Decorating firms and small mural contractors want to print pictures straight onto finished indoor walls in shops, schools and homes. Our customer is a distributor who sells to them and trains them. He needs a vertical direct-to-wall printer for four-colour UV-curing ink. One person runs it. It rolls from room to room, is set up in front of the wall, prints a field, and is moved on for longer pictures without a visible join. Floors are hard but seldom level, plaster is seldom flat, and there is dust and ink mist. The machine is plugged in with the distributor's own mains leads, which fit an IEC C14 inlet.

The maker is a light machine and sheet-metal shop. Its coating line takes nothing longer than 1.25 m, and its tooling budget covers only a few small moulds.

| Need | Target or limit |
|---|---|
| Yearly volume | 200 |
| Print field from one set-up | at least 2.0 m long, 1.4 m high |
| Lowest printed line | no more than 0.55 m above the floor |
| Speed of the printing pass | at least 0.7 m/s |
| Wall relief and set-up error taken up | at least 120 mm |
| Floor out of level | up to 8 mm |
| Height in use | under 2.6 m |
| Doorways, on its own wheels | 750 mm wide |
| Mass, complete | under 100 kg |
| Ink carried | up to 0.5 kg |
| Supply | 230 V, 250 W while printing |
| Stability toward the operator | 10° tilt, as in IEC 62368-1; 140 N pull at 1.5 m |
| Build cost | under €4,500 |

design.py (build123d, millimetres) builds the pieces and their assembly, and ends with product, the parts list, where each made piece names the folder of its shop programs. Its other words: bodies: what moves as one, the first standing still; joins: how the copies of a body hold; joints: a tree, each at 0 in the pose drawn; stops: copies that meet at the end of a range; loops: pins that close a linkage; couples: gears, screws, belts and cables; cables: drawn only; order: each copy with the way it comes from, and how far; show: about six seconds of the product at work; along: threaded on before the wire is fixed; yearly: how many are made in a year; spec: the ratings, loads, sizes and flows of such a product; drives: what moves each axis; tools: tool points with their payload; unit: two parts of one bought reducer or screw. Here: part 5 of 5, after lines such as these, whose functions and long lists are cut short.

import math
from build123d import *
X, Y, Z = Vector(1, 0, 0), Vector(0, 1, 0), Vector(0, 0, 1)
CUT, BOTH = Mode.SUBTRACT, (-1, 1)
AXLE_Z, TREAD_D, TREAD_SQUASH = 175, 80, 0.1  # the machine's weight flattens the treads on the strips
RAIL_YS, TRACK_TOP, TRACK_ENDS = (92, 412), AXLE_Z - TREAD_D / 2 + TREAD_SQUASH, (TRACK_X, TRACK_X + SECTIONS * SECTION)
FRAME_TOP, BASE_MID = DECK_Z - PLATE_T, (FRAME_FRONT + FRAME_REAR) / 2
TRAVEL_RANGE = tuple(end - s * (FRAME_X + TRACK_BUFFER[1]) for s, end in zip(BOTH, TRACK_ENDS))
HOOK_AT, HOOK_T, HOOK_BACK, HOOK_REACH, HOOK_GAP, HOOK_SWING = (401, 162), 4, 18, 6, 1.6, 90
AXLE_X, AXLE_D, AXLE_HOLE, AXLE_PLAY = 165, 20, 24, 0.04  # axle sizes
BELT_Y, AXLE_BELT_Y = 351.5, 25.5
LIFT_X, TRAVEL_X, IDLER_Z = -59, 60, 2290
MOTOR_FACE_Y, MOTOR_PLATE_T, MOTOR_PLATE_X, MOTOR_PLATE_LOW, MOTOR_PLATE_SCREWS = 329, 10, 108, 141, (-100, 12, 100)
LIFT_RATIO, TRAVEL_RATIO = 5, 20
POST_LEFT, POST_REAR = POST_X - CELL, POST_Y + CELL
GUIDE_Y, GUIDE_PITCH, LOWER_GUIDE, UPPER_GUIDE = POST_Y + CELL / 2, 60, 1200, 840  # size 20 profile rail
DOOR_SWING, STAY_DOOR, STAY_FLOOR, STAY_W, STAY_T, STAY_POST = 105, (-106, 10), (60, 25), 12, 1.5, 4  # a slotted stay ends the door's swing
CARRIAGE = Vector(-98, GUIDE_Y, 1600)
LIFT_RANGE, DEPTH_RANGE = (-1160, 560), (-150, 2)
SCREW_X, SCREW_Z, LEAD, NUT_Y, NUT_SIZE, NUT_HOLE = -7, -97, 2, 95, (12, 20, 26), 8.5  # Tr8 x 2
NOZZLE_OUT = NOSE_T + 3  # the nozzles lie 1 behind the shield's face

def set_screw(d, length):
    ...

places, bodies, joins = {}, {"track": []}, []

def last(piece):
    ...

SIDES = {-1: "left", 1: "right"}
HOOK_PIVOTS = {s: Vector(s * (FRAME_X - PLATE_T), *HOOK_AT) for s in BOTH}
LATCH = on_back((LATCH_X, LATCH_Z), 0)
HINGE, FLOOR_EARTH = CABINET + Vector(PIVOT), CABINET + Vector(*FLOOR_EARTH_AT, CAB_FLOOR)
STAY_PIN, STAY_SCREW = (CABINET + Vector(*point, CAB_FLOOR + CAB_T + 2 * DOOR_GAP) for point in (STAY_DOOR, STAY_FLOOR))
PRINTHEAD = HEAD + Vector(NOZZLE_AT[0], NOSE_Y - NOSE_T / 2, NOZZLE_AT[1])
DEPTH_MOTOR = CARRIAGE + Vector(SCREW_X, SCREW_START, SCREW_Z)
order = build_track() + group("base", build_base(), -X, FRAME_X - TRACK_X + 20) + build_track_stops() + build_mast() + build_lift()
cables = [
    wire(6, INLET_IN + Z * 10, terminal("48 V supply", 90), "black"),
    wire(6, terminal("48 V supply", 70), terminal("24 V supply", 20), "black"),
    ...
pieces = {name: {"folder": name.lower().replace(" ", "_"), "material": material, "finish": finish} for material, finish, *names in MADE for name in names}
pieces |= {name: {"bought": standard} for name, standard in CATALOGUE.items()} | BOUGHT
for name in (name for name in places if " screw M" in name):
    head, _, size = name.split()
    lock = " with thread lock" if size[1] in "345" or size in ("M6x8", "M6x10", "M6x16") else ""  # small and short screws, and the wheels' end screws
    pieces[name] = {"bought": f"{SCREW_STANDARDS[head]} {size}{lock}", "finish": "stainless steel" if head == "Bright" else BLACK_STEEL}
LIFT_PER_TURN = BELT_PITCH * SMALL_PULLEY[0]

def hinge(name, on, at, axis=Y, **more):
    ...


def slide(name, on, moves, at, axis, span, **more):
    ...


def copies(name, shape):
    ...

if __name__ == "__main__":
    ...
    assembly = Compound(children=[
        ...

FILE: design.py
        *copies("Set screw M4x5", set_screw(4, 5)),  # Set screw M4x5
        *copies("Set screw M5x6", set_screw(5, 6)),  # Set screw M5x6
        *copies("Set screw M5x8", set_screw(5, 8)),  # Set screw M5x8
        *copies("Set screw M6x8", set_screw(6, 8)),  # Set screw M6x8
    ])

product = {
    "name": "Vertical direct-to-wall UV printer",
    "yearly": 200,
    # It works hooked to a levelled track with its casters locked. Even with the near ones trailing inward, machine and track tip toward the operator
    # only at 19 degrees with the carriage up and the head in, and at 24 with it parked; a pull of 158 N at 1.5 m lifts the far casters.
    "pieces": pieces,
    "bodies": bodies,
    "joins": joins,

    "joints": [
        slide("travel", "track", "base", (0, BASE_MID, TRACK_TOP), X, TRAVEL_RANGE),  # endless as sections and stops are moved ahead
        slide("lift", "base", "carriage", (POST_LEFT, GUIDE_Y, CARRIAGE.Z), Z, LIFT_RANGE),
        slide("depth", "carriage", "head", CARRIAGE, Y, DEPTH_RANGE),
        hinge("left axle", "base", (-AXLE_X, BASE_MID, AXLE_Z)),
        hinge("right axle", "base", (AXLE_X, BASE_MID, AXLE_Z)),
        *[hinge(f"{name} {part}", "base", (x, MOTOR_FACE_Y, AXLE_Z)) for name, x in (("lift", LIFT_X), ("travel", TRAVEL_X)) for part in ("pulley", "rotor")],
        hinge("idler", "base", (LIFT_X, BELT_Y, IDLER_Z)),
        hinge("depth screw", "carriage", DEPTH_MOTOR),
        *[hinge(f"{SIDES[s]} hook", "base", HOOK_PIVOTS[s], -X, range=[0, HOOK_SWING], holds_by=[f"Wave washer-{k}", f"Rail hook-{k}"]) for k, s in enumerate(BOTH, 1)],
        hinge("door", "base", HINGE, -Z, range=[0, DOOR_SWING], after={"latch": 90}, holds_by="hand"),
        hinge("door stay", "door", STAY_PIN, Z),
        hinge("latch", "door", LATCH, -Y, range=[0, 90], holds_by=["Latch cam-1", "Door strike-1"]),
    ],
    "loops": [{"between": ["door stay", "base"], "type": "slot", "at": list(STAY_SCREW), "axis": list(Z), "along": list((STAY_SCREW - STAY_PIN).normalized())}],
    "stops": [
        {"joint": "travel", "at": TRAVEL_RANGE[0], "between": ["Left end plate-1", "Track buffer-1"]},
        {"joint": "travel", "at": TRAVEL_RANGE[1], "between": ["Right end plate-1", "Track buffer-2"]},
        {"joint": "lift", "at": LIFT_RANGE[0], "between": ["Striker-1", "Rail buffer-1"]},
        {"joint": "lift", "at": LIFT_RANGE[1], "between": ["Striker-2", "Rail buffer-2"]},
        {"joint": "depth", "at": DEPTH_RANGE[0], "between": ["Lead nut-1", "Depth motor plate-1"]},
        {"joint": "depth", "at": DEPTH_RANGE[1], "between": ["Lead nut-1", "Stop collar-1"]},
        {"joint": "door", "at": DOOR_SWING, "between": ["Door stay-1", last("Pivot screw")]},
        *[{"joint": f"{SIDES[s]} hook", "at": angle, "between": [f"Rail hook-{k}", f"Cap screw M4x8-{k}"]} for k, s in enumerate(BOTH, 1) for angle in (0, HOOK_SWING)],
    ],
    "couples": [
        {"follows": "right axle", "drive": "travel", "between": ["Track tread-2", "Running strip-3"], "friction": True},
        {"follows": "left axle", "drive": "right axle", "between": ["Axle pulley-1", "Axle pulley-2"], "belt": "Axle belt-1"},
        {"follows": "travel pulley", "drive": "right axle", "between": ["Motor pulley-2", "Axle pulley-3"], "belt": "Travel belt-1"},
        {"follows": "travel rotor", "drive": "travel pulley", "ratio": TRAVEL_RATIO, "between": ["Travel rotor-1", "Travel output shaft-1"], "unit": True},
        {"follows": "lift pulley", "drive": "lift", "ratio": 360 / LIFT_PER_TURN, "between": ["Motor pulley-1", "Belt clamp-1"], "belt": "Lift belt-1"},
        {"follows": "lift rotor", "drive": "lift pulley", "ratio": LIFT_RATIO, "between": ["Lift rotor-1", "Lift output shaft-1"], "unit": True},
        {"follows": "idler", "drive": "lift pulley", "between": ["Idler-1", "Motor pulley-1"], "belt": "Lift belt-1"},
        {"follows": "depth screw", "drive": "depth", "ratio": -360 / LEAD, "between": ["Lead screw-1", "Lead nut-1"]},
    ],
    "drives": [  # newtons as the drivers' current limits set them
        {"joint": "travel", "by": ["Travel motor-1", "Travel rotor-1"], "rated": 150, "peak": 240, "speed": 100, "acceleration": 150},  # mm/s2: a harder start sways the mast
        {"joint": "lift", "by": ["Lift motor-1", "Lift rotor-1"], "rated": 360, "peak": 700, "speed": 800, "brake": True},
        {"joint": "depth", "by": ["Depth motor-1", "Lead screw-1"], "rated": 150, "peak": 250, "speed": 30},
    ],
    "tools": [{"on": "Printhead-1", "at": list(PRINTHEAD + Y * NOZZLE_OUT), "payload_kg": 0.5}],
    "cables": cables,
    "order": order,
    "show": [
        {"move": {"lift": 500, "depth": -20}, "seconds": 0.8},
        {"move": {"travel": 80}, "seconds": 0.8},
        {"move": {"lift": -1120, "depth": -75}, "seconds": 2.1},
        {"move": {"travel": 160}, "seconds": 0.8},
        {"move": {"lift": 0, "travel": 340, "depth": -125}, "seconds": 1.8},
    ],
    "spec": {"grams": 85000, "volts": 230, "watts": 250},  # mass: an estimate, 60 kg for the machine and 25 kg for the track
}
